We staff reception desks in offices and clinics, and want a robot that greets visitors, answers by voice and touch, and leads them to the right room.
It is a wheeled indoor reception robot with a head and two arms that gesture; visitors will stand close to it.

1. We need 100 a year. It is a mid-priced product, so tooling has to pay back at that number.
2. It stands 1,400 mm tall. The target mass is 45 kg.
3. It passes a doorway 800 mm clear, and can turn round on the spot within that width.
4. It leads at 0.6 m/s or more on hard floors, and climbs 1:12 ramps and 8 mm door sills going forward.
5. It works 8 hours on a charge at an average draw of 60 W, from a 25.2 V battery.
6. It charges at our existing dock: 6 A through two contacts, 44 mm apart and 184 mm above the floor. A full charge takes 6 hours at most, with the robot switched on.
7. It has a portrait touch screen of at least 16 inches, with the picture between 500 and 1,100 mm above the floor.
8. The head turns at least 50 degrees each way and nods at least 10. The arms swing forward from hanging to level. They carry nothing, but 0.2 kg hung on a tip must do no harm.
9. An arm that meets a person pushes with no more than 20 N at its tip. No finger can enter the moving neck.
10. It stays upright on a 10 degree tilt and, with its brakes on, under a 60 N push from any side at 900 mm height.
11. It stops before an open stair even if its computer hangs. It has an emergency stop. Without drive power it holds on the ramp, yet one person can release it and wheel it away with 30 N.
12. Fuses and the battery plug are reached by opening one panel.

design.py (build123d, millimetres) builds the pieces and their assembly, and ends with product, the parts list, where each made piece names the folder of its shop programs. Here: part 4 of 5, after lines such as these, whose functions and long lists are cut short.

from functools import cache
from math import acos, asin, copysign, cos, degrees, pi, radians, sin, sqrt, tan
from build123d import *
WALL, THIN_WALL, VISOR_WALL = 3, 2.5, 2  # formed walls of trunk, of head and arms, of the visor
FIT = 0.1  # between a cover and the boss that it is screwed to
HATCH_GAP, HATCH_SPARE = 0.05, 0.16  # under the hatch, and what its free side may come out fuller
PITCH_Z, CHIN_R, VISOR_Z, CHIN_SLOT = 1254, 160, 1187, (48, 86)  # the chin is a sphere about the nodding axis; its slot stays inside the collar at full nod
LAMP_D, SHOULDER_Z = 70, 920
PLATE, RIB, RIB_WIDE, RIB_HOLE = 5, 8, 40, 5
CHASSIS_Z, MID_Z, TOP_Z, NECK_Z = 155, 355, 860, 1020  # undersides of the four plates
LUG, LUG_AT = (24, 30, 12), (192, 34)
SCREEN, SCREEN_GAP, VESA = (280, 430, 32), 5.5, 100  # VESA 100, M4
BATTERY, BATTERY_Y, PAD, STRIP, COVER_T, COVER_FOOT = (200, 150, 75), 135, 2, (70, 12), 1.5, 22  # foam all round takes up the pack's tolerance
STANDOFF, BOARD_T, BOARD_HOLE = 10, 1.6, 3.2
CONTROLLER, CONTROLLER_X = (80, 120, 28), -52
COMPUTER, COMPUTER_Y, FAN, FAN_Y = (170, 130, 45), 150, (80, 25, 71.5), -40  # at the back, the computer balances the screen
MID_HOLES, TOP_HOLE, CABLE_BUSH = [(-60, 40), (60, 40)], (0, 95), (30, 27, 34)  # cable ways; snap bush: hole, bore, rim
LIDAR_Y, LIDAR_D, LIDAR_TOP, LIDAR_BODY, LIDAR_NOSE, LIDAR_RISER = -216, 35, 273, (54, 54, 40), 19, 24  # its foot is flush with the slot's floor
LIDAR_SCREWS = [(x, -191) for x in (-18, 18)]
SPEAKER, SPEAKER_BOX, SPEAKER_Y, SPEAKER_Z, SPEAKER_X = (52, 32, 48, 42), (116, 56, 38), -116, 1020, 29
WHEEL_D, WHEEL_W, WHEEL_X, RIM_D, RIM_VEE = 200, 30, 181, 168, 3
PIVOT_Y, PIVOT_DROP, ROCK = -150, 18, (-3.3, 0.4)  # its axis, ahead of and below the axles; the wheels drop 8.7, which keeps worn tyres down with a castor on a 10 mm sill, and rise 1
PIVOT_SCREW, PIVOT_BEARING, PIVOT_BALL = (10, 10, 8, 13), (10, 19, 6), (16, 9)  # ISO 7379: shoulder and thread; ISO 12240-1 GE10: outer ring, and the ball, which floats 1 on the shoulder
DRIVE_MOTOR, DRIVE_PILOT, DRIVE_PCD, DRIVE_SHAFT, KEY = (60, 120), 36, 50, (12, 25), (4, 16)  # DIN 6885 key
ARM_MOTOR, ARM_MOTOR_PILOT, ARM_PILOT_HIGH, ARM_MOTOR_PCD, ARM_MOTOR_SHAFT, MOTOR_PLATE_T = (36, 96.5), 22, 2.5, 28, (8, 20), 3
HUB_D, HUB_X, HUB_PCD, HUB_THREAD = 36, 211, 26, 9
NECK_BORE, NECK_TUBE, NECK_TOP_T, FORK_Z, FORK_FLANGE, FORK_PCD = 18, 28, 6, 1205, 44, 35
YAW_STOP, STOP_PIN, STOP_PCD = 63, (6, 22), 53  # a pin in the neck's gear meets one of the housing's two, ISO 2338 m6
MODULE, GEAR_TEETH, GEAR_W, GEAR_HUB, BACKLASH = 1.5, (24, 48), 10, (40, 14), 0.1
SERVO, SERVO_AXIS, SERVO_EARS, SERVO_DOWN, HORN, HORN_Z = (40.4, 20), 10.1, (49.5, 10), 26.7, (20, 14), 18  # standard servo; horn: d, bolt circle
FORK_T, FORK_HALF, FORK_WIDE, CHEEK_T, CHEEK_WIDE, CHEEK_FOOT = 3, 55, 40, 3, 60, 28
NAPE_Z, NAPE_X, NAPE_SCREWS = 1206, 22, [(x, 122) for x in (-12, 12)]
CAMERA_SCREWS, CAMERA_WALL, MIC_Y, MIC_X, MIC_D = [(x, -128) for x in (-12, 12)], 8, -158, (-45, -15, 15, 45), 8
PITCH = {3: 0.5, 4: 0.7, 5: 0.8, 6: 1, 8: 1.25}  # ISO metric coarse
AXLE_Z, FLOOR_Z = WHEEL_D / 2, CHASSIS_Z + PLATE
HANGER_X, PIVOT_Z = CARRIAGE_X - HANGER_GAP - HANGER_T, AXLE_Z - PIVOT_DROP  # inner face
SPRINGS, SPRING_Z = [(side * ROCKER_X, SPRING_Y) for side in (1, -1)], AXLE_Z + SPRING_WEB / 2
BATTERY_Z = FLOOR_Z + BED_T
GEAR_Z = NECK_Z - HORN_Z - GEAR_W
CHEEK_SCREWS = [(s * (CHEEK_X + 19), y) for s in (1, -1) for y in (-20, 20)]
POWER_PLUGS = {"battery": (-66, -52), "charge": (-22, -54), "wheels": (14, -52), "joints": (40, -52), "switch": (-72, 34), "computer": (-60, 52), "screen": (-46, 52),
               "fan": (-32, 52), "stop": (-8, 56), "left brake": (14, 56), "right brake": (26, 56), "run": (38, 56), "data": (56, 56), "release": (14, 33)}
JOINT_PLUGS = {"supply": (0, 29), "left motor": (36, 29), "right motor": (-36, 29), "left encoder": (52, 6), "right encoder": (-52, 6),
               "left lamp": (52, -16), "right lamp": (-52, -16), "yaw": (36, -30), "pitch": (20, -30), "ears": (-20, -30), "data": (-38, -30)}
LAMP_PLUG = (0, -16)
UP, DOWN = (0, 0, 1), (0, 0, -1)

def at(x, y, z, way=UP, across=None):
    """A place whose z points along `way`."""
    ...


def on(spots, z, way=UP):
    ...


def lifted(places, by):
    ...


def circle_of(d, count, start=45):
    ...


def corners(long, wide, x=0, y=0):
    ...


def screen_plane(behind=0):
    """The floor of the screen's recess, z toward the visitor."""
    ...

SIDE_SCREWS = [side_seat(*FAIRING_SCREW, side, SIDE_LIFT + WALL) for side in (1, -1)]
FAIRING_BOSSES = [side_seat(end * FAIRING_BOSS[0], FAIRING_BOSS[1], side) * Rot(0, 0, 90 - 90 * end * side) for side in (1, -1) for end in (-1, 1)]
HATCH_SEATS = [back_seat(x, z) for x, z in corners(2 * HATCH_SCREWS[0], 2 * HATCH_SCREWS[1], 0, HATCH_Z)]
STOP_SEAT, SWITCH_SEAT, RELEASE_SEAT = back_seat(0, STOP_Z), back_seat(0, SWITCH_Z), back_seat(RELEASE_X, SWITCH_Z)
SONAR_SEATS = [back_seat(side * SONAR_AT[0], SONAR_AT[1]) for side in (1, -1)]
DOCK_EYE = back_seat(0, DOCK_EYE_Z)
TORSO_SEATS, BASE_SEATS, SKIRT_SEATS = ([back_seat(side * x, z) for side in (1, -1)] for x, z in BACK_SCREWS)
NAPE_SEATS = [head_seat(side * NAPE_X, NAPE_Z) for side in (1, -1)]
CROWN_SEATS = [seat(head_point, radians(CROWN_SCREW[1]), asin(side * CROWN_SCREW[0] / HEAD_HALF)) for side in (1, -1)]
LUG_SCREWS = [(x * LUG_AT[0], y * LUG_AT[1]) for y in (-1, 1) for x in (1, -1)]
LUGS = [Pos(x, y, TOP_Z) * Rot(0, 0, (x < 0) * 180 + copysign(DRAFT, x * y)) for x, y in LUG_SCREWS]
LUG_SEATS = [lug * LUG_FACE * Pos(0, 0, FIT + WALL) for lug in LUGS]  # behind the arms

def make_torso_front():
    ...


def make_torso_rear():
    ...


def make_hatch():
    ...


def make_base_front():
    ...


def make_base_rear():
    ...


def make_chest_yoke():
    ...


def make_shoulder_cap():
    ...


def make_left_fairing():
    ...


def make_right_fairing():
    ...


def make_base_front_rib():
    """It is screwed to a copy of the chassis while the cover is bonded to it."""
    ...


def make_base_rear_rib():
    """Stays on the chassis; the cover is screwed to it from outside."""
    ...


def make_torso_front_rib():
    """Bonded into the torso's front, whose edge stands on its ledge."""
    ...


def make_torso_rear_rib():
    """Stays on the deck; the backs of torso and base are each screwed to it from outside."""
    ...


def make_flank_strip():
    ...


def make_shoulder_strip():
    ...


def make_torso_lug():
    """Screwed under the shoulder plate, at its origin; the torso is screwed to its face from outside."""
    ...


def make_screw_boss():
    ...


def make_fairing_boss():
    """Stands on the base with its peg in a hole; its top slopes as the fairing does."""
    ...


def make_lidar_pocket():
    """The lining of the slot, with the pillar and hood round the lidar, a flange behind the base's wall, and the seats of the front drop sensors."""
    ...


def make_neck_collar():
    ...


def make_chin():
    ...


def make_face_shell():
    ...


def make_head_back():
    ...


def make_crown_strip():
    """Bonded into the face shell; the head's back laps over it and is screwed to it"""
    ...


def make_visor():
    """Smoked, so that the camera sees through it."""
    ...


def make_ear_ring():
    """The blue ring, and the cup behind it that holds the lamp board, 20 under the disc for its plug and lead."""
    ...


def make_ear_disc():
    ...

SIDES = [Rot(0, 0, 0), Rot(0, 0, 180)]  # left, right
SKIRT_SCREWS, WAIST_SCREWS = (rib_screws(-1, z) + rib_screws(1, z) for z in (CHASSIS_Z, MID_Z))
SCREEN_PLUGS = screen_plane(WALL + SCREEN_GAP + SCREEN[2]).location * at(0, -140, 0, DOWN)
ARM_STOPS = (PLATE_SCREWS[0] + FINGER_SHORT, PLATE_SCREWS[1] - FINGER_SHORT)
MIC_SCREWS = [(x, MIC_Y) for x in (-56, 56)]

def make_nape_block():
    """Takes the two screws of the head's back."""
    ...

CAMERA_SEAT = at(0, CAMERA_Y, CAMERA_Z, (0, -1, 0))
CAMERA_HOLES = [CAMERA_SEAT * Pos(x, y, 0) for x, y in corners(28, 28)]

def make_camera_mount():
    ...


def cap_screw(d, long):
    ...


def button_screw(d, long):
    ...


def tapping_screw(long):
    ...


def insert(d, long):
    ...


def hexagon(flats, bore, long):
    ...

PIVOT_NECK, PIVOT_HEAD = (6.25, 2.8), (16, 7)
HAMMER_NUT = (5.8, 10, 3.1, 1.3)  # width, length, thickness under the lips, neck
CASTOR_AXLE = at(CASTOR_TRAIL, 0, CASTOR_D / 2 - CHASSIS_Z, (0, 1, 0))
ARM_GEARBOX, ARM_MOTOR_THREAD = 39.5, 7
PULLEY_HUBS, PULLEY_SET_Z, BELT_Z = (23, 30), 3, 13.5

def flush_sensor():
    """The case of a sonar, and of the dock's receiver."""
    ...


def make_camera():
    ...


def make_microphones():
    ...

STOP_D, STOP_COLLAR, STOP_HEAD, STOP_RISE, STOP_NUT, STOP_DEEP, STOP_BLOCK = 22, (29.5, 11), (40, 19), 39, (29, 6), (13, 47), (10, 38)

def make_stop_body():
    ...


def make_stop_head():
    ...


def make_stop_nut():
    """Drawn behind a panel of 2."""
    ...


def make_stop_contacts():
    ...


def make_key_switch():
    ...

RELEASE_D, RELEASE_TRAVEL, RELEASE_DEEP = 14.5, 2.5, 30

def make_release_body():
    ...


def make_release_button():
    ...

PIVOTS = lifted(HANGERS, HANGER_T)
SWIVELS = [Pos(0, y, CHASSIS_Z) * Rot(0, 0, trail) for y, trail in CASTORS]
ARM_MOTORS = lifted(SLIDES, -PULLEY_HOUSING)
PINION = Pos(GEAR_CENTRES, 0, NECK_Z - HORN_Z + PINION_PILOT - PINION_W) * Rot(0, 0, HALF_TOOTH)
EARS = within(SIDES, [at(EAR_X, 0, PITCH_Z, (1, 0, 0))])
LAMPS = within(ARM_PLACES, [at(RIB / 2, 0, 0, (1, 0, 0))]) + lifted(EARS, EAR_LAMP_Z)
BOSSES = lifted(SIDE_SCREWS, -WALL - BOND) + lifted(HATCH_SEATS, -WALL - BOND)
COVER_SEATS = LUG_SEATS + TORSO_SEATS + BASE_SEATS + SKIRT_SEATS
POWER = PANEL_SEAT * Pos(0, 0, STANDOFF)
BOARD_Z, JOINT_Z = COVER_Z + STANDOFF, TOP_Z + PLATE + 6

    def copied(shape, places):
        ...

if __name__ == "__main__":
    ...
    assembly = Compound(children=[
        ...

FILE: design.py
        *copied(cap_screw(3, 6), on(MIC_SCREWS, VISOR_Z + BOARD_T)),  # Microphone screw
        *copied(cap_screw(3, 8), on(NAPE_SCREWS + CAMERA_SCREWS, VISOR_Z + 4) + on(CHEEK_SCREWS, VISOR_Z + CHEEK_T)),  # Mount screw
        make_nape_block(),  # Nape block-1
        make_camera_mount(),  # Camera mount-1
        CAMERA_SEAT * make_camera(),  # Camera-1
        *copied(tapping_screw(9.5), lifted(CAMERA_HOLES, BOARD_T)),  # Camera screw
        at(0, MIC_Y, VISOR_Z + BOARD_T, DOWN) * make_microphones(),  # Microphones-1
        make_chin(),  # Chin-1
        make_face_shell(),  # Face shell-1
        make_visor(),  # Visor-1
        make_head_back(),  # Head back-1
        *copied(button_screw(3, 8), NAPE_SEATS),  # Nape screw
        make_crown_strip(),  # Crown strip-1
        *copied(button_screw(3, 8), CROWN_SEATS),  # Crown screw
        *copied(make_ear_ring(), EARS),  # Ear ring
        *copied(make_ear_disc(), lifted(EARS, 1.5)),  # Ear disc

        make_torso_front(),  # Torso front-1
        make_chest_yoke(),  # Chest yoke-1
        make_torso_rear(),  # Torso rear-1
        make_torso_front_rib(),  # Torso front rib-1
        make_torso_rear_rib(),  # Torso rear rib-1
        *copied(make_flank_strip(), SIDES),  # Flank strip
        *copied(make_shoulder_strip(), SIDES),  # Shoulder strip
        *copied(make_torso_lug(), LUGS),  # Torso lug
        *copied(cap_screw(4, 16), on(LUG_SCREWS, TOP_Z - LUG[2], DOWN)),  # Lug screw
        make_shoulder_cap(),  # Shoulder cap-1
        make_neck_collar(),  # Neck collar-1
        make_hatch(),  # Hatch-1
        *copied(button_screw(4, 12), lifted(HATCH_SEATS, HATCH_GAP + WALL + HATCH_SPARE)),  # Hatch screw
        STOP_SEAT * make_stop_body(),  # Stop button body-1
        STOP_SEAT * make_stop_head(),  # Stop button head-1
        STOP_SEAT * Pos(0, 0, 1.9 - WALL) * make_stop_nut(),  # Stop button nut-1
        STOP_SEAT * make_stop_contacts(),  # Stop button contacts-1
        SWITCH_SEAT * make_key_switch(),  # Key switch-1
        SWITCH_SEAT * Pos(0, 0, -WALL - 4.1) * hexagon(22, 19, 4),  # Key switch nut-1
        RELEASE_SEAT * make_release_body(),  # Release button body-1
        RELEASE_SEAT * make_release_button(),  # Release button-1
        RELEASE_SEAT * Pos(0, 0, -WALL - 3.2) * hexagon(22, 19, 3),  # Release button nut-1
        make_base_front(),  # Base front-1
        make_base_rear(),  # Base rear-1
        make_base_front_rib(),  # Base front rib-1
        make_base_rear_rib(),  # Base rear rib-1
        *copied(cap_screw(4, 12), on(WAIST_SCREWS, MID_Z - RIB, DOWN) + on(SKIRT_SCREWS, CHASSIS_Z - RIB, DOWN)),  # Rib screw
        make_lidar_pocket(),  # Lidar pocket-1
        *copied(flush_sensor(), SONAR_SEATS),  # Sonar
        DOCK_EYE * flush_sensor(),  # Dock receiver-1
        make_left_fairing(),  # Left fairing-1
        make_right_fairing(),  # Right fairing-1
        *copied(make_screw_boss(), BOSSES),  # Screw boss
        *copied(make_fairing_boss(), FAIRING_BOSSES),  # Fairing boss
        *copied(insert(4, 6), BOSSES + lifted(COVER_SEATS, -WALL - FIT)),  # Cover insert
        *copied(button_screw(4, 8), COVER_SEATS),  # Cover screw
        *copied(button_screw(4, 8), SIDE_SCREWS),  # Fairing screw
    ])

    # ------------------------------------------------------------ pieces
    WHITE, BLUE = "#f2f1ec paint", "#2b67b3 paint"
    ALU, SHEET_ALU, STEEL = "aluminium 6061-T6", "aluminium 5052-H32", "mild steel S235"
    MADE = {
        ("ABS V0", WHITE): ["Torso front", "Torso rear", "Hatch", "Chin", "Face shell", "Head back", "Arm outer", "Arm inner"],
        ("ABS V0", BLUE): ["Base front", "Base rear", "Left fairing", "Right fairing", "Chest yoke", "Shoulder cap"],
        ("PC", "#17181a plastic"): ["Visor"],
        ("ABS", "white plastic"): ["Base front rib", "Arm frame", "Head plate"],
        ("PA12", WHITE): ["Neck collar", "Ear disc"],
        ("PA12", "white plastic"): ["Torso front rib", "Torso rear rib", "Base rear rib", "Flank strip", "Shoulder strip", "Crown strip", "Neck shutter"],
        ("PA12", BLUE): ["Lidar pocket", "Ear ring"],
        ("PA12", "dark grey plastic"): ["Torso lug", "Screw boss", "Fairing boss", "Lidar riser", "Sensor leg", "Contact block", "Speaker box", "Nape block", "Camera mount"],
        ("resin", "#1f6bff plastic"): ["Lamp lens"],
        (STEEL, "black paint"): ["Chassis", "Battery bed"],
        (STEEL, "zinc steel"): ["Axle retainer", "Motor plate", "Motor slide"],
        ("structural steel S355", "zinc steel"): ["Stop finger"],
        ("spring steel", "zinc steel"): ["Rocker spring"],
        ("galvanised steel DX51D", "zinc steel"): ["Battery cover"],
        (SHEET_ALU, "aluminium"): ["Rocker plate", "Mid deck", "Shoulder plate", "Neck plate", "Screen tray", "Power panel", "Arm spine", "Neck fork", "Head cheek"],
        ("aluminium 6063-T6", "aluminium"): ["Low post", "High post", "Neck post"],
        (ALU, "aluminium"): ["Carriage", "Rocker hanger", "Axle spacer", "Shoulder housing", "Shoulder spacer", "Arm hub", "Neck housing", "Neck spacer", "Neck shaft",
                             "Neck gear", "Idler housing", "Spring guide", "Axle sleeve", "Shoulder sleeve", "Neck sleeve", "Pulley housing"],
        ("steel C45", "blackened steel"): ["Axle", "Shoulder shaft", "Pulley shaft"],
        ("stainless steel 303", "stainless steel"): ["Idler pin"],
        ("brass C360", "nickel"): ["Charging stud"],
        (ALU, "black anodised"): ["Wheel disc"],
        ("acetal (POM)", "#2a2a28 plastic"): ["Neck pinion"],
        ("rubber NR", "black rubber"): ["Tyre"],
        ("foam", "black foam"): ["Battery pad", "Battery strip", "Screen gasket"],
        ("FR4", "green plastic"): ["Power board", "Joint board", "Lamp board"]}
    STANDARD = {
        "ISO4762 M3x6": ["Board screw", "Microphone screw", "Cheek screw"], "ISO4762 M3x8": ["Fork screw", "Mount screw"],
        "ISO4762 M3x12": ["Joint board screw", "Idler screw", "Pinion screw"], "ISO4762 M3x16": ["Reader screw"], "ISO4762 M3x35": ["Lidar screw"],
        "ISO4762 M4x8": ["Buffer screw", "Slide screw"], "ISO4762 M4x10": ["Screen screw", "Speaker box screw", "Neck screw", "Motor plate screw"], "ISO4762 M4x12": ["Contact screw", "Collar screw", "Rib screw"],
        "ISO4762 M4x16": ["Wheel screw", "Lug screw", "Hub screw"], "ISO4762 M4x30": ["Fan screw"], "ISO4762 M4x45": ["Drive motor screw"], "ISO4762 M5x16": ["Housing screw", "Guide screw"],
        "ISO4762 M5x25": ["Pinch screw"], "ISO4762 M6x16": ["Post screw", "Hanger screw"], "ISO4762 M6x20": ["Rocker screw"], "ISO2338 4x10": ["Dowel"], "ISO2338 6x22": ["Stop pin"],
        "ISO7380 M3x6": ["Servo screw"], "ISO7380 M3x8": ["Nape screw", "Crown screw"], "ISO7380 M3x35": ["Arm motor screw"], "ISO7380 M4x6": ["Foot screw", "Panel screw"],
        "ISO7380 M4x8": ["Fairing screw", "Cover screw"], "ISO4017 M8x16": ["Bed bolt"],
        "ISO7380 M4x12": ["Hatch screw"], "ISO4017 M8x20": ["Castor bolt"], "ISO7040 M8": ["Castor nut"], "ISO4032 M5": ["Stud nut"],
        "ISO4026 M4x6": ["Encoder set screw", "Socket set screw"], "ISO4026 M4x8": ["Pulley set screw"], "ISO4026 M5x8": ["Gear set screw"],
        "TAPPING 2.9x9.5": ["Speaker screw", "Lamp screw", "Camera screw", "Sensor screw", "Shutter screw"], "TAPPING 2.9x16": ["Spine screw", "Leg screw"],
        "INSERT M3x5": ["Head insert"], "INSERT M4x6": ["Cover insert"], "STANDOFF M3x10": ["Clinch standoff"],
        "BEARING 6004": ["Axle bearing outer", "Axle bearing inner"], "BEARING 6002": ["Shoulder bearing outer", "Shoulder bearing inner"],
        "BEARING 6805": ["Neck bearing outer", "Neck bearing inner"], "BEARING 626": ["Idler bearing outer", "Idler bearing inner"],
        "BEARING 6801": ["Pulley bearing outer", "Pulley bearing inner"]}

    def unit(name, material, finish, grams, *threads, **more):
        return {"bought": name, "material": material, "finish": finish, "grams": grams, **({"threads": list(threads)} if threads else {}), **more}

    def thread(d, start, end, male=False, pitch=None):
        return {"male": male, "d": d, "pitch": pitch or PITCH[d], "from": start, "to": end}

    def threads(d, spots, start, end):
        return [thread(d, (x, y, start), (x, y, end)) for x, y in spots]

    CASTOR = "short-trail swivel castor with black rubber wheel 125 x 37, trail 30, plate 100 x 85, height 155, 100 kg"
    SPHERICAL = "spherical plain bearing GE10C, 10 x 19 x 9, PTFE lined, tilts 12 degrees"
    DRIVE = "brushless planetary gear motor 60 mm, 24 V 60 W, 36:1, 83 rpm, 5.5 N m, with Hall sensors, encoder and spring-applied brake 24 V 5 W 0.08 N m"
    GEARED = "planetary gear motor 36 mm, 24 V, 60 rpm, 3 N m"
    ENCODER = "absolute magnetic encoder, ring 41 with bore 15, reader with its plug on the face, 5 V, SPI"
    DIGITAL_SERVO = "serial bus servo, standard case, with absolute magnetic encoder, 3.2 N m at 7.4 V, with 25T disc horn"
    STOP = "emergency stop button 22 mm, 40 mm head, twist release, 2 NC"
    SWITCH = "key switch 19 mm, on-off, 5 A 30 V DC"
    RELEASE = "push button 19 mm, momentary, flush, 2 NO, 3 A 30 V DC"
    UNITS = {
        "Castor plate": unit(CASTOR, "zinc steel", "zinc steel", 304),
        "Castor fork": unit(CASTOR, "zinc steel", "blackened steel", 430),
        "Castor wheel": unit(CASTOR, "rubber", "#262624 plastic", 376),
        "Drive motor": unit(DRIVE, "steel", "blackened steel", 1600, *threads(4, circle_of(DRIVE_PCD, 4), 0, -10)),
        "Drive motor shaft": unit(DRIVE, "steel C45", "steel", 30),
        "Key": unit("parallel key DIN6885 A 4 x 4 x 16, steel C45", "steel C45", "bright steel", 1.9),
        "Axle circlip": unit("shaft circlip DIN 471 20 x 1.2, groove 19 x 1.3", "spring steel", "blackened steel", 1.3),
        "Shoulder circlip": unit("shaft circlip DIN 471 15 x 1, groove 14.3 x 1.1", "spring steel", "blackened steel", 0.7),
        "Neck circlip": unit("shaft circlip DIN 471 25 x 1.2, groove 23.9 x 1.3", "spring steel", "blackened steel", 1.9),
        "Pivot screw": unit("shoulder screw 10 x 10, M8, ISO 7379, 12.9", "alloy steel 12.9", "blackened steel", 20.4, thread(8, (0, 0, -PIVOT_NECK[1]), (0, 0, -PIVOT_SCREW[3]), True)),
        "Pivot bearing outer": unit(SPHERICAL, "bearing steel 100Cr6", "steel", 5),
        "Pivot bearing inner": unit(SPHERICAL, "bearing steel 100Cr6", "chrome", 7),
        "Buffer": unit("rubber foot 20 x 12, screw hole M4, 9 kg", "rubber", "black rubber", 3.9),
        "Hammer nut": unit("hammer nut for profile 20, slot 6, M4, steel", "mild steel", "zinc steel", 1.2, thread(4, (0, 0, HAMMER_NUT[3]), (0, 0, -HAMMER_NUT[2]))),
        "Cable bush": unit("nylon snap bushing for a 30 mm hole, bore 27, panels to 5 mm", "PA6", "black plastic", 2, flexible=True),
        "Lead bush": unit("flanged plain bush 8 x 10 x 7.5, flange 15, plastic", "PA6", "dark grey plastic", 0.45),
        "Ring terminal": unit("insulated ring terminal M5, for wire of 1.5 to 2.5 mm2", "copper, tinned", "tin", 0.85),
        "Board spacer": unit("aluminium round spacer M3 x 6, plain, outside 6", "aluminium", "aluminium", 0.3),
        "Collar standoff": unit("hexagon standoff M4 x 40, female-female, 7 across flats, brass", "brass", "brass", 12.8, thread(4, (0, 0, 0), (0, 0, 10)), thread(4, (0, 0, 40), (0, 0, 30))),
        "Battery": unit("lithium battery pack 25.2 V 24 Ah with protection board, thermistor and CAN", "ABS", "#2f5f9e plastic", 3550),
        "Wheel controller": unit("programmable two-channel brushless motor controller 18 to 36 V 2 x 10 A, with CAN, run contact, encoder and sensor inputs", "aluminium", "black paint", 280),
        "Computer": unit("fanless computer 9 to 36 V 20 W, with CAN, two RS-422, inertial unit and 10 W audio amplifier", "aluminium", "dark grey paint", 1100),
        "Touch screen": unit("open-frame touch monitor 18 inch 16:10, 12 to 36 V 18 W, VESA 100", "glass", "#c9dcef plastic", 3200, *threads(4, corners(VESA, VESA), -SCREEN[2], 10 - SCREEN[2])),
        "Lidar": unit("2D lidar 25 m, 5 V 2 W, USB", "PC", "black plastic", 130, *threads(3, [(x, y - LIDAR_Y) for x, y in LIDAR_SCREWS], 0, 8)),
        "Drop sensor": unit("infrared drop sensor 5 V 0.1 W", "ABS", "black plastic", 5),
        "Sonar": unit("ultrasonic range sensor 18 mm, flush mount, 5 V 0.1 W", "ABS", BLUE, 8),
        "Dock receiver": unit("infrared dock receiver 18 mm, three sectors, flush mount, 5 V 0.1 W", "ABS", "black plastic", 8),
        "Fan": unit("axial fan 80 x 80 x 25, 24 V 2.4 W, 64 m3/h", "PBT", "black plastic", 80),
        "Fan guard": unit("finger guard 80 x 80, stamped steel", "zinc steel", "zinc steel", 30),
        "Loudspeaker": unit("speech loudspeaker 52 square for small closed boxes, 4 ohm, 5 W", "steel", "black paint", 110),
        "Camera": unit("USB camera module 38 x 38, 2 megapixel, 5 V 1 W", "FR4", "black plastic", 15),
        "Microphones": unit("USB microphone array, four elements, 5 V 0.5 W", "FR4", "black plastic", 12),
        "Arm gearbox": unit(GEARED, "steel and zinc", "steel", 181.7, *threads(3, circle_of(ARM_MOTOR_PCD, 4), 0, -ARM_MOTOR_THREAD)),
        "Arm motor": unit(GEARED, "zinc steel", "zinc steel", 215),
        "Arm motor shaft": unit(GEARED, "steel C45", "steel", 11),
        "Motor pulley": unit("timing pulley T5, 20 teeth, 10 mm belt, bore 8", "aluminium", "aluminium", 34, thread(4, (11.5, 0, PULLEY_SET_Z), (4, 0, PULLEY_SET_Z))),
        "Shaft pulley": unit("timing pulley T5, 40 teeth, 10 mm belt, bore 15", "aluminium", "aluminium", 125, thread(4, (15, 0, PULLEY_SET_Z), (7.5, 0, PULLEY_SET_Z))),
        "Belt": unit("timing belt T5, 10 wide, endless, 330 long, 66 teeth", "rubber", "black rubber", 7.9, flexible=True),
        "Encoder ring": unit(ENCODER, "mild steel S235", "blackened steel", 112, thread(4, (13.5, 0, 14), (7.5, 0, 14))),
        "Encoder reader": unit(ENCODER, "zinc", "zinc", 32),
        "Servo": unit(DIGITAL_SERVO, "PA6-GF30", "black plastic", 64),
        "Servo output": unit(DIGITAL_SERVO, "aluminium", "aluminium", 4, *threads(3, circle_of(HORN[1], 4), HORN_Z, HORN_Z - 3)),
        "Stop button body": unit(STOP, "PA6", "yellow plastic", 14, thread(22, (0, 0, -13), (0, 0, -0.5), True, 1.5)),
        "Stop button head": unit(STOP, "PA6", "red plastic", 14),
        "Stop button nut": unit(STOP, "PA6", "grey plastic", 4, thread(22, (0, 0, -8), (0, 0, -2), False, 1.5)),
        "Stop button contacts": unit(STOP, "PA6", "grey plastic", 28),
        "Release button body": unit(RELEASE, "stainless steel 304", "stainless steel", 21.6, thread(19, (0, 0, -16), (0, 0, 0), True, 1)),
        "Release button": unit(RELEASE, "stainless steel 304", "stainless steel", 3.6),
        "Release button nut": unit(RELEASE, "brass", "nickel", 4.2, thread(19, (0, 0, 0), (0, 0, 3), False, 1)),
        "Key switch": unit(SWITCH, "zinc", "chrome", 35, thread(19, (0, 0, -14), (0, 0, 0), True, 1)),
        "Key switch nut": unit(SWITCH, "brass", "nickel", 4, thread(19, (0, 0, 0), (0, 0, 4), False, 1))}

    # ------------------------------------------------------------ names of copies
    def n(name, *numbers):
        return [f"{name}-{k}" for k in numbers]

    def run(name, first, last):
        return n(name, *range(first, last + 1))

    def of(k, *names):
        """The copies on the left (0) or right (1); a name may come with its count a side."""
        return [copy for name in names for name, each in [name if isinstance(name, tuple) else (name, 1)] for copy in run(name, k * each + 1, (k + 1) * each)]

    def one(*names):
        return [f"{name}-1" for name in names]

    BOTH = ((0, "left", 1), (1, "right", -1))
    X, Y, FRONT = (1, 0, 0), (0, 1, 0), (0, -1, 0)

    # ------------------------------------------------------------ joints and joins
    # The controller swings the arms from 20 back to 100 forward; a finger on each shaft stops them at 23.7 and 113.7.
    # It keeps the range of the nod, and turns the head 60 each way; pins stop it at 63, well inside the 90 within which the servo's encoder knows its place.
    # Without power the wheels' spring brakes stop the robot at 1.1 m/s2 and hold it on a 1:12 ramp; the arms sink to hanging, and the head nods until its slot meets the neck.
    # The wheel controller keeps to 0.7 m/s forward, 0.2 m/s backward and 1.2 m/s2, at which both castors stay down, on that ramp too. Sills are taken forward.
    # It allows more than 0.4 m/s only while the computer reports, ten times a second and with a running count, that the way doesn't lead down.
    # Standing on the level, it leaves the brakes open and gives way to a push of 30 N, so that the robot rolls before a wheel lifts.
    # Each shaft is pressed in with a tube behind the far inner ring; the sleeve backs the near one, so the balls carry none of the force.
    # "glue" is methacrylate adhesive, except that the foam is self-adhesive, and that lamp lenses and ear discs are taped on and are prised off to reach the lamps
    # Set screws, and the screws of wheels, rocker, battery bed, motors and their plates, hubs and servo horns, have medium thread locker, which is not listed
    bodies = {"frame": one("Chassis"), "stop button": one("Stop button head"), "release button": one("Release button")}
    joints = [{"name": name, "type": "slide", "on": "frame", "moves": name, "at": place.position, "axis": -place.z_axis.direction, "range": [0, travel],
               "holds_by": bodies[name] + one(f"{name.capitalize()} body")} for name, place, travel in (("stop button", STOP_SEAT, 5), ("release button", RELEASE_SEAT, RELEASE_TRAVEL))]
    joins, couples, drives = [], [], []

    def hinge(name, base, members, point, axis, **more):
        bodies[name] = members
        joints.append({"name": name, "type": "hinge", "on": base, "moves": name, "at": point, "axis": axis, **more})

    def join(how, host, *guests):
        joins.extend([guest, host, how] for guest in guests)

    hinge("rocker", "frame", one("Rocker plate") + [copy for k in (0, 1) for copy in of(k, "Carriage", ("Axle bearing outer", 2), "Axle spacer", "Axle retainer", "Drive motor", ("Drive motor screw", 4),
                                                                                        ("Rocker screw", 2), ("Dowel", 2), "Pivot bearing outer")],
          (0, PIVOT_Y, PIVOT_Z), X, range=list(ROCK), holds_by="load")
    springs = [{"copy": f"Rocker spring-{k}", "from": ["rocker", (x, y, SPRING_Z)], "to": ["frame", (x, y, CHASSIS_Z)]} for k, (x, y) in enumerate(SPRINGS, 1)]
    stops = [{"joint": "rocker", "at": ROCK[0], "between": one("Carriage", "Spring guide")}, {"joint": "rocker", "at": ROCK[1], "between": one("Rocker plate", "Buffer")},
             *({"joint": "head yaw", "at": side * YAW_STOP, "between": n("Stop pin", 3, k)} for k, side in ((1, -1), (2, 1)))]

    for k, end in enumerate(("front", "rear")):
        axle = SWIVELS[k] * CASTOR_AXLE
        hinge(f"{end} swivel", "frame", of(k, "Castor fork"), SWIVELS[k].position, UP)
        hinge(f"{end} castor", f"{end} swivel", of(k, "Castor wheel"), axle.position, axle.z_axis.direction)

    for k, side, s in BOTH:
        wheel, arm, motor = f"{side} wheel", f"{side} arm", f"{side} arm motor"
        hinge(wheel, "rocker", of(k, "Axle", ("Axle bearing inner", 2), "Axle sleeve", "Axle circlip", "Drive motor shaft", "Key", "Wheel disc", "Tyre", ("Wheel screw", 4)), (s * WHEEL_X, 0, AXLE_Z), X)
        hinge(arm, "frame", of(k, "Shoulder shaft", ("Shoulder bearing inner", 2), "Shoulder sleeve", "Shoulder circlip", "Stop finger", "Shaft pulley", "Encoder ring", "Encoder set screw", "Arm hub", "Pinch screw",
                               "Arm spine", "Lead bush", ("Hub screw", 3), "Arm frame", ("Spine screw", 4), "Arm outer", "Arm inner", "Lamp lens", "Lamp board", ("Lamp screw", 2))
              + n("Pulley set screw", k + 3), (s * HUB_X, 0, SHOULDER_Z), (-1, 0, 0), range=list(ARM_STOPS))
        stops += [{"joint": arm, "at": end, "between": of(k, "Stop finger") + [screw]} for end, screw in zip(ARM_STOPS, of(k, ("Motor plate screw", 3)))]
        hinge(motor, "frame", of(k, "Arm motor shaft", "Pulley shaft", ("Pulley bearing inner", 2), "Socket set screw", "Motor pulley", "Pulley set screw"), ARM_MOTORS[k].position, (-1, 0, 0))
        couples.append({"follows": motor, "drive": arm, "between": of(k, "Motor pulley", "Shaft pulley"), "belt": f"Belt-{k + 1}"})
        drives += [{"joint": wheel, "by": of(k, "Drive motor", "Drive motor shaft"), "rated": 5.5, "peak": 12, "speed": 402, "brake": True},
                   {"joint": arm, "by": of(k, "Arm gearbox", "Arm motor shaft"), "rated": 5.5, "peak": 6, "speed": 60}]
        join("press", f"Carriage-{k + 1}", *of(k, ("Axle bearing outer", 2), "Pivot bearing outer", ("Dowel", 2)))
        join("press", f"Axle-{k + 1}", *of(k, ("Axle bearing inner", 2)))
        join("overmould", f"Wheel disc-{k + 1}", *of(k, "Tyre"))
        join("press", f"Rocker hanger-{k + 1}", *of(k + 4, "Dowel"))
        join("press", f"Shoulder housing-{k + 1}", *of(k, ("Shoulder bearing outer", 2)), *of(k + 3, ("Dowel", 2)))
        join("press", f"Shoulder shaft-{k + 1}", *of(k, ("Shoulder bearing inner", 2)))
        join("press", f"Pulley housing-{k + 1}", *of(k, ("Pulley bearing outer", 2)))
        join("press", f"Pulley shaft-{k + 1}", *of(k, ("Pulley bearing inner", 2)))
        join("press", f"Arm spine-{k + 1}", *of(k, "Lead bush"))
        join("clamp", f"Shoulder shaft-{k + 1}", *of(k, "Arm hub"))
        join("snap", f"Axle-{k + 1}", *of(k, "Axle circlip"))
        join("snap", f"Shoulder shaft-{k + 1}", *of(k, "Shoulder circlip"))
        join("glue", f"Arm frame-{k + 1}", *of(k, "Arm outer", "Arm inner"))
        join("glue", f"Arm outer-{k + 1}", *of(k, "Lamp lens"))
        join("glue", f"Ear ring-{k + 1}", *of(k, "Ear disc"), "Face shell-1")
        join("glue", f"{side.title()} fairing-1", *of(k, ("Fairing boss", 2)))

    hinge("head yaw", "frame", one("Neck shaft", "Neck sleeve", "Neck circlip", "Neck gear", "Gear set screw", "Neck fork", "Neck shutter", "Idler housing", "Idler bearing outer") + run("Neck bearing inner", 1, 2)
          + run("Fork screw", 1, 4) + run("Shutter screw", 1, 2) + run("Idler screw", 1, 3) + n("Servo", 2) + run("Servo screw", 5, 8) + n("Stop pin", 3), (0, 0, NECK_Z), UP, range=[-YAW_STOP, YAW_STOP])
    hinge("yaw servo", "frame", one("Servo output", "Neck pinion") + run("Pinion screw", 1, 4), PINION.position, UP)
    hinge("head pitch", "head yaw", one("Head plate", "Idler pin", "Idler bearing inner", "Nape block", "Camera mount", "Camera", "Microphones", "Chin", "Face shell", "Visor", "Crown strip", "Head back")
          + n("Servo output", 2) + run("Head cheek", 1, 2) + run("Cheek screw", 1, 8) + run("Head insert", 1, 14) + run("Microphone screw", 1, 2) + run("Mount screw", 1, 8)
          + run("Camera screw", 1, 4) + run("Nape screw", 1, 2) + run("Crown screw", 1, 2) + run("Ear ring", 1, 2) + run("Ear disc", 1, 2) + run("Lamp board", 3, 4) + run("Lamp screw", 5, 8),
          (0, 0, PITCH_Z), X, range=[-10, 10])
    couples.append({"follows": "yaw servo", "drive": "head yaw", "ratio": -GEAR_TEETH[1] / GEAR_TEETH[0], "between": one("Neck pinion", "Neck gear")})
    drives += [{"joint": "head yaw", "by": one("Servo", "Servo output"), "rated": 2, "peak": 6, "speed": 60},
               {"joint": "head pitch", "by": n("Servo", 2) + n("Servo output", 2), "rated": 1.05, "peak": 3.2, "speed": 40}]

    join("press", "Neck housing-1", *run("Neck bearing outer", 1, 2), *run("Stop pin", 1, 2))
    join("press", "Neck gear-1", "Stop pin-3")
    join("press", "Neck shaft-1", *run("Neck bearing inner", 1, 2))
    join("snap", "Neck shaft-1", "Neck circlip-1")
    join("snap", "Mid deck-1", *run("Cable bush", 1, 2))
    join("snap", "Shoulder plate-1", "Cable bush-3")
    join("snap", "Chassis-1", *run("Cable bush", 4, 5))
    join("glue", "Battery cover-1", "Battery pad-1", *run("Battery strip", 1, 4))
    join("glue", "Touch screen-1", "Screen gasket-1")
    join("press", "Idler housing-1", "Idler bearing outer-1")
    join("press", "Idler pin-1", "Idler bearing inner-1")
    join("press", "Battery cover-1", *run("Clinch standoff", 1, 4))
    join("press", "Power panel-1", *run("Clinch standoff", 5, 11))
    join("press", "Head plate-1", *run("Head insert", 1, 10))
    join("press", "Nape block-1", *run("Head insert", 11, 12))
    join("press", "Crown strip-1", *run("Head insert", 13, 14))
    for host, nut in zip(run("Screw boss", 1, 6) + run("Torso lug", 1, 4), run("Cover insert", 1, 10)):
        join("press", host, nut)
    join("press", "Torso rear rib-1", *run("Cover insert", 11, 14))
    join("press", "Base rear rib-1", *run("Cover insert", 15, 16))
    join("glue", "Torso front-1", *one("Chest yoke", "Torso front rib"), *run("Flank strip", 1, 2), *run("Shoulder strip", 1, 2))
    join("glue", "Torso rear-1", *run("Screw boss", 3, 6))
    join("glue", "Base front-1", *one("Base front rib", "Lidar pocket"))
    join("glue", "Base rear-1", *run("Screw boss", 1, 2), *run("Sonar", 1, 2), "Dock receiver-1")
    join("glue", "Shoulder cap-1", "Neck collar-1")
    join("glue", "Head plate-1", *one("Chin", "Face shell"))
    join("glue", "Face shell-1", *one("Visor", "Crown strip"))

    # ------------------------------------------------------------ order of assembly
    def put(copies, way=None, travel=30):
        copies = [copies] if isinstance(copies, str) else copies
        return {"put": copies, "from": way, "travel": travel} if way else {"put": copies}

    def group(name, way, travel, *steps):
        """Built on the bench, then brought in."""
        return [{"group": name, "steps": [step for part in steps for step in (part if isinstance(part, list) else [part])]}, put("@" + name, way, travel)]

    def each(copies, places, sign=1, travel=30):
        """One by one, each along its own axis."""
        return [put(copy, place.z_axis.direction * sign, travel) for copy, place in zip(copies, places)]

    def bearing(name, number, way, travel=50):
        return put(n(f"{name} bearing outer", number) + n(f"{name} bearing inner", number), way, travel)

    def castor(k, bolt):
        bolts = [{"put": [copy], "path": [(0, 0, -22), (x, 0, 0)]} for copy, (x, _) in zip(run(bolt, 1, 4), corners(100, 100))]
        return [put(of(k, "Castor plate", "Castor fork", "Castor wheel"), DOWN), *bolts]

    def hanger(k, side, s):
        return [*group(f"{side} hanger", DOWN, 30, put(of(k, "Rocker hanger")), put(of(k + 4, "Dowel"), UP)), put(of(k, ("Hanger screw", 2)), UP)]

    def drive_module(k, side, s):
        out, inward = (s, 0, 0), (-s, 0, 0)
        return [
            *group(f"{side} drive", DOWN, 130, put(of(k, "Carriage")), put(of(k, ("Dowel", 2)), UP), bearing("Pivot", k + 1, inward),
                   bearing("Axle", 2 * k + 1, out), put(of(k, "Axle spacer"), out), put(of(k, "Axle sleeve"), out),
                   bearing("Axle", 2 * k + 2, out), put(of(k, "Axle retainer"), out), put(of(k, "Axle"), out, 50), put(of(k, "Axle circlip"), inward),
                   group(f"{side} motor", inward, 40, put(of(k, "Drive motor", "Drive motor shaft")), put(of(k, "Key"), Y)), put(of(k, ("Drive motor screw", 4)), out, 60),
                   group(f"{side} wheel", out, 30, put(of(k, "Wheel disc")), put(of(k, "Tyre"), out, 40)), put(of(k, ("Wheel screw", 4)), out, 40)),
            put(of(k, ("Rocker screw", 2)), UP)]

    def shoulder_unit(k, side, s):
        """The belt goes on with the motor slid in; the slide is then drawn back and screwed down."""
        out, inward = (s, 0, 0), (-s, 0, 0)
        return [
            *group(f"{side} shoulder", UP, 100, put(of(k, "Shoulder housing")), put(of(k + 3, ("Dowel", 2)), DOWN), bearing("Shoulder", 2 * k + 1, out), put(of(k, "Shoulder spacer"), out, 40),
                   put(of(k, "Shoulder sleeve"), out, 40), bearing("Shoulder", 2 * k + 2, out), put(of(k, "Shoulder shaft"), out, 70), put(of(k, "Shoulder circlip"), inward),
                   put(of(k, "Encoder ring", "Encoder reader"), inward),
                   put(of(k, "Encoder set screw"), DOWN, 12), put(of(k, ("Reader screw", 2)), inward), put(of(k, "Motor plate"), out, 100), put(of(k, ("Motor plate screw", 3)), out),
                   put(of(k, "Stop finger"), out, 100), put(of(k, "Shaft pulley"), out, 100), put(n("Pulley set screw", k + 3), (0, s, 0), 15),
                   group(f"{side} arm motor", out, 140, put(of(k, "Pulley housing")), bearing("Pulley", 2 * k + 1, inward), put(of(k, "Pulley shaft"), inward, 60), bearing("Pulley", 2 * k + 2, inward),
                         put(of(k, "Arm gearbox", "Arm motor", "Arm motor shaft"), inward), put(of(k, "Motor slide"), out), put(of(k, ("Arm motor screw", 4)), out, 40), put(of(k, "Socket set screw"), Y, 20),
                         put(of(k, "Motor pulley"), out), put(of(k, "Pulley set screw"), Y, 15)),
                   put(of(k, "Belt"), out, 90), put(of(k, ("Slide screw", 2)), out)),
            put(of(k, ("Housing screw", 2)), DOWN)]

    def arm_unit(k, side, s):
        """The lamp's lead hangs out of the shaft. It is fed through the hub as the arm goes on, drawn out of the lamp's hole, and plugged in there."""
        out, outer = (s, 0, 0), LAMPS[k].z_axis.direction
        return [
            *group(f"{side} arm", out, 40, put(of(k, "Arm spine")), put(of(k, "Lead bush"), out), put(of(k, "Arm hub"), (-s, 0, 0)), put(of(k, ("Hub screw", 3)), out),
                   put(of(k, "Arm frame"), outer), put(of(k, ("Spine screw", 4)), -outer), put(of(k, "Arm inner"), -outer, 25), put(of(k, "Arm outer"), outer)),
            put(of(k, "Pinch screw"), UP, 80), put(of(k, "Lamp board"), outer, 60), put(of(k, ("Lamp screw", 2)), outer, 60), put(of(k, "Lamp lens"), outer)]

    def ear_unit(k, side, s):
        out = (s, 0, 0)
        return group(f"{side} ear", out, 30, put(of(k, "Ear ring")), put(n("Lamp board", k + 3), out), put(of(k + 2, ("Lamp screw", 2)), out), put(of(k, "Ear disc"), out))

    def with_insert(boss, nut, way, name, come, travel=25):
        return group(name, come, travel, put(boss), put(nut, way, 12))

    def fairing_unit(k, side, s):
        return [*group(f"{side} fairing", (s, 0, 0), 220, put(f"{side.title()} fairing-1"), each(of(k, ("Fairing boss", 2)), FAIRING_BOSSES[2 * k:], -1, 25)),
                *each(of(k, "Fairing screw"), SIDE_SCREWS[k:])]

    def screw_bosses(first, last, sign):
        return [step for i in range(first, last + 1) for way in [BOSSES[i - 1].z_axis.direction]
                for step in with_insert(f"Screw boss-{i}", f"Cover insert-{i}", way, f"screw boss {i}", way * sign)]

    def posts(name, tier):
        return [put(run(name, 1, 4), UP), put(run("Post screw", 8 * tier + 1, 8 * tier + 4), DOWN)]

    stop_way, switch_way, release_way = (place.z_axis.direction for place in (STOP_SEAT, SWITCH_SEAT, RELEASE_SEAT))
    order = [
        put("Chassis-1"), put(run("Cable bush", 4, 5), UP), *posts("Low post", 0),
        *[step for side in BOTH for step in hanger(*side)], put(run("Buffer", 1, 4), DOWN), put(run("Buffer screw", 1, 4), DOWN),
        *group("base rear rib", DOWN, 30, put("Base rear rib-1"), each(run("Cover insert", 15, 16), SKIRT_SEATS)), put(run("Rib screw", 13, 16), DOWN),
        *group("rocker", DOWN, 160, put("Rocker plate-1"), *[drive_module(*side) for side in BOTH], put(run("Rocker spring", 1, 2), UP, 45)), *each(run("Pivot screw", 1, 2), PIVOTS, travel=40),
        put(run("Spring guide", 1, 2), DOWN, 95), put(run("Guide screw", 1, 2), UP),
        *castor(0, "Castor bolt"), put(run("Castor nut", 1, 4), UP), put("Battery bed-1", UP), *castor(1, "Bed bolt"),
        put(run("Sensor leg", 1, 2), DOWN), put(run("Leg screw", 1, 4), UP), put(run("Drop sensor", 3, 4), DOWN), put(run("Sensor screw", 5, 8), DOWN),
        put("Lidar riser-1", UP), put("Lidar-1", UP), put(run("Lidar screw", 1, 2), DOWN, 36),
        *group("charging block", UP, 30, put("Contact block-1"), put(run("Charging stud", 1, 2), Y), put(run("Stud nut", 1, 2), FRONT, 15),
               put(run("Ring terminal", 1, 2), FRONT, 15), put(run("Stud nut", 3, 4), FRONT, 15)), put(run("Contact screw", 1, 2), UP),
        put("Battery-1", UP),
        *group("battery cover", UP, 100, put("Battery cover-1"), put(run("Clinch standoff", 1, 4), DOWN, 12), put("Battery pad-1", DOWN, 90),
               put(run("Battery strip", 1, 4), DOWN, 80),
               put("Wheel controller-1", UP), put(run("Board screw", 1, 4), UP)),
        put(run("Foot screw", 1, 4), UP),
        *group("mid deck", UP, 30, put("Mid deck-1"), put(run("Cable bush", 1, 2), UP), *posts("High post", 1), put("Computer-1", UP), put(run("Foot screw", 5, 8), UP),
               put("Fan-1", UP), put("Fan guard-1", UP), put(run("Fan screw", 1, 4), UP, 35),
               group("torso rear rib", DOWN, 30, put("Torso rear rib-1"), each(run("Cover insert", 11, 14), TORSO_SEATS + BASE_SEATS)), put(run("Rib screw", 5, 8), DOWN)),
        put(run("Post screw", 5, 8), UP), put(n("Hammer nut", 1, 3), UP, 340), put(n("Hammer nut", 2, 4), UP, 220),
        *group("power panel", Y, 30, put("Power panel-1"), put(run("Clinch standoff", 5, 11), FRONT, 12), put("Power board-1", Y), put(run("Board screw", 5, 11), Y)),
        put(run("Panel screw", 1, 4), Y),
        *group("shoulders", UP, 30, put("Shoulder plate-1"), put("Cable bush-3", UP), put(run("Board spacer", 1, 4), UP), put("Joint board-1", UP), put(run("Joint board screw", 1, 4), UP),
               *posts("Neck post", 2), *[with_insert(f"Torso lug-{i}", f"Cover insert-{i + 6}", place.z_axis.direction, f"lug {i}", DOWN) for i, place in enumerate(LUG_SEATS, 1)],
               put(run("Lug screw", 1, 4), DOWN)),
        put(run("Post screw", 13, 16), UP),
        *[step for side in BOTH for step in shoulder_unit(*side)],
        *group("screen", FRONT, 60, put("Screen tray-1"), put("Touch screen-1", screen_plane().z_dir), put(run("Screen screw", 1, 4), -screen_plane().z_dir),
               put("Screen gasket-1", screen_plane().z_dir)),
        put(run("Foot screw", 9, 10), UP, 10), put(run("Foot screw", 11, 12), DOWN, 10),
        *group("neck", UP, 60, put("Neck plate-1"), put(run("Collar standoff", 1, 3), UP), put(run("Collar screw", 1, 3), DOWN),
               group("neck bearing", UP, 40, put("Neck housing-1"), put(run("Stop pin", 1, 2), DOWN), bearing("Neck", 2, DOWN), put("Neck spacer-1", DOWN, 40), put("Neck sleeve-1", DOWN, 40),
                     bearing("Neck", 1, DOWN), put("Neck shaft-1", UP, 80), put("Neck circlip-1", DOWN, 40)),
               put(run("Neck screw", 1, 4), UP, 12), put(one("Servo", "Servo output"), DOWN, 40), put(run("Servo screw", 1, 4), DOWN, 10),
               group("neck gear", DOWN, 40, put("Neck gear-1"), put("Stop pin-3", UP)), put("Gear set screw-1", (-1, 0, 0), 15), put("Neck pinion-1", DOWN), put(run("Pinion screw", 1, 4), DOWN)),
        put(run("Post screw", 21, 24), UP),
        *group("loudspeakers", UP, 60, put("Speaker box-1"), put(run("Loudspeaker", 1, 2), FRONT, 40), put(run("Speaker screw", 1, 8), FRONT)), put(run("Speaker box screw", 1, 2), UP),
        # The loom is laid and plugged into the boards here, in the open frame. The leads of arms and head go out through their shafts, small plug first, and hang there.
        *group("torso front", FRONT, 280, put("Torso front-1"), put("Chest yoke-1", FRONT, 200), put("Torso front rib-1", Y, 260),
               *[put(of(k, "Flank strip", "Shoulder strip"), (-s, 0, 0)) for k, _, s in BOTH]),
        put(run("Rib screw", 1, 4), DOWN), *each(run("Cover screw", 1, 2), LUG_SEATS),
        *group("torso rear", Y, 280, put("Torso rear-1"), screw_bosses(3, 6, -1),
               put(one("Stop button body", "Stop button head"), stop_way), put("Stop button nut-1", -stop_way), put("Stop button contacts-1", -stop_way),
               put("Key switch-1", switch_way, 40), put("Key switch nut-1", -switch_way, 40),
               put(one("Release button body", "Release button"), release_way, 40), put("Release button nut-1", -release_way, 40)),
        *each(run("Cover screw", 3, 6), COVER_SEATS[2:]),
        *group("base front", FRONT, 260, put("Base front-1"), put("Base front rib-1", Y, 250),
               group("lidar pocket", Y, 250, put("Lidar pocket-1"), put(run("Drop sensor", 1, 2), UP), put(run("Sensor screw", 1, 4), UP))), put(run("Rib screw", 9, 12), DOWN),
        *group("base rear", Y, 290, put("Base rear-1"), screw_bosses(1, 2, 1), each(run("Sonar", 1, 2) + one("Dock receiver"), SONAR_SEATS + [DOCK_EYE])),
        *each(run("Cover screw", 7, 10), COVER_SEATS[6:]),
        *[step for side in BOTH for step in fairing_unit(*side)],
        *group("shoulder cap", UP, 170, put("Shoulder cap-1"), put("Neck collar-1", UP, 60)), put(run("Collar screw", 4, 6), UP),
        *group("head", UP, 130, put("Neck fork-1"), put("Neck shutter-1", DOWN), put(run("Shutter screw", 1, 2), UP), put(n("Servo", 2) + n("Servo output", 2), X, 40), put(run("Servo screw", 5, 8), X),
               group("idler", (-1, 0, 0), 20, put("Idler housing-1"), bearing("Idler", 1, (-1, 0, 0)), put("Idler pin-1", (-1, 0, 0))),
               put(run("Idler screw", 1, 3), (-1, 0, 0)),
               put("Head cheek-1", X), put(run("Cheek screw", 1, 4), X), put("Head cheek-2", (-1, 0, 0)), put(run("Cheek screw", 5, 8), (-1, 0, 0)),
               group("head floor", DOWN, 110, put("Head plate-1"), put(run("Head insert", 1, 10), UP), put("Chin-1", DOWN), put("Microphones-1", UP), put(run("Microphone screw", 1, 2), UP),
                     put("Camera mount-1", UP), put(run("Mount screw", 3, 4), UP), put("Camera-1", FRONT), put(run("Camera screw", 1, 4), FRONT),
                     group("nape", UP, 40, put("Nape block-1"), each(run("Head insert", 11, 12), NAPE_SEATS)), put(run("Mount screw", 1, 2), UP)),
               put(run("Mount screw", 5, 8), UP)),
        put(run("Fork screw", 1, 4), UP),  # the leads are plugged into servo, camera and microphones while the head is open
        *group("face", FRONT, 220, put("Face shell-1"), put("Visor-1", FRONT, 220), group("crown", Y, 30, put("Crown strip-1"), each(run("Head insert", 13, 14), CROWN_SEATS))),
        *[step for side in BOTH for step in ear_unit(*side)],
        put("Head back-1", Y, 180), *each(run("Nape screw", 1, 2) + run("Crown screw", 1, 2), NAPE_SEATS + CROWN_SEATS),
        *[step for side in BOTH for step in arm_unit(*side)],
        put("Hatch-1", Y, 60), *each(run("Hatch screw", 1, 4), HATCH_SEATS)]

    # ------------------------------------------------------------ electrics
    # Battery, 25.2 V 24 Ah, 21 V empty and 29.4 V full: 2 x 2.5 mm2 and an XT60, which isolates it, to the 30 A fuse; 25 A for a moment. CAN tells the computer its current and temperature.
    # Dock, 6 A: through a 10 A fuse and a diode. With the robot on, 4.2 A are left, or 4.9 A while its screen is dark, which fill the pack in 5.7 or 4.9 hours, besides the taper. The power board senses the dock's voltage.
    # System rail, 3.1 A, behind a 5 A fuse and the key switch: computer, touch screen, fan, the power board's controller, and both contacts of the stop button.
    # Stop circuit, in one cable of four cores: each contact feeds the coil of one of two 30 A relays in series, and the second also feeds both wheel brakes (2 x 0.2 A), which close without current.
    # The power board reads both contacts and both relays back, and after a stop stays off until it is reset on the screen; RS-422 to the computer.
    # It charges the rail through 47 ohm and a third, small relay, whose coil hangs on the second contact too, so that either contact alone cuts the drives off.
    # Brake release, four cores: while its button is held, it feeds both brakes from the 5 A fuse, ahead of key and stop, and the robot can be wheeled with some 20 N.
    # The robot shuts down at 21 V, which leaves the pack an hour of that; a charger on the studs does it for a dead pack.
    # Drive rail, behind those relays: 20 A fuse, XT60 and 2 x 2.5 mm2 to the wheel controller (2 x 3.8 A rated, 2 x 8.3 A peak); 7.5 A fuse and 2 x 1 mm2 to the joint board (5.2 A peak), where it ends in an XT30 that fits no motor's socket.
    # Wheel controller: both brushless motors with their Hall sensors and encoders; 5 V 0.2 A for drop sensors, sonars and dock receiver; CAN to the computer. It stops when a wheel meets resistance.
    # Its run contact, on two cores to the power board, holds the brakes open; a drop sensor that trips breaks it, without the computer. A 22 V clamp lets the brakes close fast.
    # The drop sensors see the floor outside the tyres' tracks, 570 ahead of the front castor and 127 behind the rear one. With 0.1 s of delay a stop takes 290 forward, 300 down the ramp at 0.4 m/s, and 40 backward.
    # Joint board: a bridge limited to 1 A for each arm motor, and on the arm's way down to 4 N m at the shoulder; 7.4 V 5 A and a data wire for each servo, which reports its angle and load; 5 V 0.4 A for both absolute encoders and the four lamps; RS-422.
    # Computer: 5 V by USB for lidar, camera, microphones and touch; HDMI to the screen; its amplifier drives the two loudspeakers in series.
    # The frame is tied to the battery's minus at one screw. All other cables are sheathed, with a core for each pin in use. On the power board, only sockets that are wired alike take the same plug.
    # Cables are drawn by their run alone, without their plugs and the ties that hold them to posts and plates; the two ear leads share one plug
    def lead(d, colour, *stops_on_way):
        """A cable through points on the frame, or on the body that is named before them."""
        body, points = "frame", []
        for stop in stops_on_way:
            if isinstance(stop, str):
                body = stop
            else:
                points.append((body, Vector(stop)))
        legs = [(b[1] - a[1]) / (b[1] - a[1]).length ** 2 for a, b in zip(points, points[1:])]
        ways = [legs[0], *(a + b for a, b in zip(legs, legs[1:])), legs[-1]]
        return {"d": d, "finish": f"{colour} rubber", "through": [[body, point, way.normalized()] for (body, point), way in zip(points, ways)]}

    def off(place, *heights):
        return [(place * Pos(0, 0, height)).position for height in heights]

    def power(plug, rise=22):
        return off(POWER * Pos(*POWER_PLUGS[plug], BOARD_T), 0, rise)

    def from_top(plug):
        """From a plug over the panel's upper edge, to its front."""
        x = -POWER_PLUGS[plug][0]
        return [*power(plug, 14), (x, 148, 674), (x, 128, 694), (x, 102, 690), (x, 88, 660)]

    def from_foot(plug, slot):
        """From a plug down behind the panel, over the computer, and through the deck."""
        x, (top, bottom) = -POWER_PLUGS[plug][0], through(POWER_WAY, MID_Z, slot)[::-1]
        return [*power(plug, 12), (x, 164, 518), (x + (top[0] - x) / 4, 134, 470), (top[0], top[1] + 14, 420), top, bottom]

    def joint(plug, rise=18):
        return off(Pos(0, 0, JOINT_Z + BOARD_T) * Pos(*JOINT_PLUGS[plug]), 0, rise)

    def controller(x, y, rise=16):
        return off(Pos(CONTROLLER_X + x, BATTERY_Y + y, BOARD_Z + CONTROLLER[2]), 0, rise)

    def computer(x, z=20):
        return off(at(x, COMPUTER_Y - COMPUTER[1] / 2, MID_Z + PLATE + z, FRONT), 0, 12)

    def through(hole, z, slot, slots=6, spread=14):
        """Upward through a cable way, beside the others."""
        x, y = circle_of(spread, slots)[slot]
        return [(hole[0] + x, hole[1] + y, z - 14), (hole[0] + x, hole[1] + y, z + PLATE + 14)]

    def neck(slot):
        x, y = circle_of(9, 5)[slot]
        return [(x, y, GEAR_Z - 30), "head yaw", (x, y, GEAR_Z), (x, y, FORK_Z - 10), (x, y, FORK_Z + 8)]

    def lamp(k, *heights):
        return off(LAMPS[k] * Pos(*LAMP_PLUG, BOARD_T), *heights)

    def battery(side):
        return off(at(side * BATTERY[0] / 2, BATTERY_Y - 54, BATTERY_Z + 35, (side, 0, 0)), 0, 10)

    DATA_WAY, POWER_WAY = MID_HOLES
    cables = [
        lead(8, "red", *from_foot("battery", 0), (80, 50, 310), (116, 68, 286), (138, 78, 238), *battery(1)[::-1]),
        lead(8, "red", *from_foot("wheels", 3), (44, 62, 308), (2, 136, 322), *controller(22, 35, 12)[::-1]),
        lead(3, "grey", *battery(-1), (-124, 76, 225), (-108, 56, 290), *through(DATA_WAY, MID_Z, 1), (-64, 58, 398), *computer(-64, 36)[::-1]),
        lead(4, "red", *power("switch", 14), (68, 156, 662), (24, 128, 740), (2, 112, 812), *off(SWITCH_SEAT, -48, -34)),
        lead(4, "blue", *power("release"), (-24, 170, 664), (-56, 150, 740), (-48, 114, 812), *off(RELEASE_SEAT, -RELEASE_DEEP - 14, -RELEASE_DEEP)),
        lead(3, "yellow", *from_top("run"), (-50, 46, 460), (*DATA_WAY, MID_Z + PLATE + 14), (*DATA_WAY, MID_Z - 14), (-54, 70, 322), *controller(0, -15)[::-1]),
        lead(5, "yellow", *power("stop", 14), (8, 150, 680), (28, 140, 790), *[(STOP_SEAT * Pos(0, -y, 8 - STOP_DEEP[1])).position for y in (40, STOP_BLOCK[1] / 2)]),
        lead(4, "red", *from_top("computer"), (60, 62, 470), (60, 58, 408), *computer(60, 32)[::-1]),
        lead(4, "red", *from_top("screen")[:-1], (40, 40, 660), (20, -70, 618), *off(SCREEN_PLUGS * Pos(14, 0, 0), 25, 0)),
        lead(3.5, "black", *from_top("fan"), (46, 30, 470), (58, -12, 392), (50, -23, 375), (FAN[0] / 2, -23, 374)),
        lead(4, "grey", *from_top("data"), (-44, 60, 470), (-42, 58, 398), *computer(-42)[::-1]),
        lead(6, "red", *power("joints", 14), (-46, 162, 580), (-38, 160, 690), (-6, 112, 790), *through(TOP_HOLE, TOP_Z, 0), (3, 78, 915), (0, 48, 915), *joint("supply")[::-1]),
        lead(4, "grey", (0, LIDAR_Y - LIDAR_NOSE + LIDAR_BODY[1], 205), (0, -150, 212), (-10, -100, 290), (-40, 0, 325), *through(DATA_WAY, MID_Z, 0), (-56, 56, 394), *computer(-56, 34)[::-1]),
        lead(4, "grey", *controller(-8, 25), (-62, 130, 324), (-64, 62, 322), *through(DATA_WAY, MID_Z, 2), (-70, 54, 388), *computer(-72, 26)[::-1]),
        lead(5, "black", *computer(-10), (-10, 50, 420), (-12, 0, 520), (-14, -70, 605), *off(SCREEN_PLUGS * Pos(-14, 0, 0), 25, 0)),
        lead(4, "grey", *computer(-2, 32), (-2, 46, 420), (-2, -4, 516), (0, -72, 596), *off(SCREEN_PLUGS * Pos(0, 14, 0), 25, 0)),
        lead(4, "grey", *computer(-26), (-26, 52, 420), (-16, 84, 760), *through(TOP_HOLE, TOP_Z, 2), (-10, 70, 922), (-26, 0, 920), *joint("data")[::-1]),
        lead(3, "black", *computer(6), (6, 52, 420), (2, 80, 760), *through(TOP_HOLE, TOP_Z, 4), (4, 62, 935), (14, -20, 950), (4, -60, 990), (0, -68, SPEAKER_Z - 16), (0, -82, SPEAKER_Z - 16), (9, -90, SPEAKER_Z - 10)),
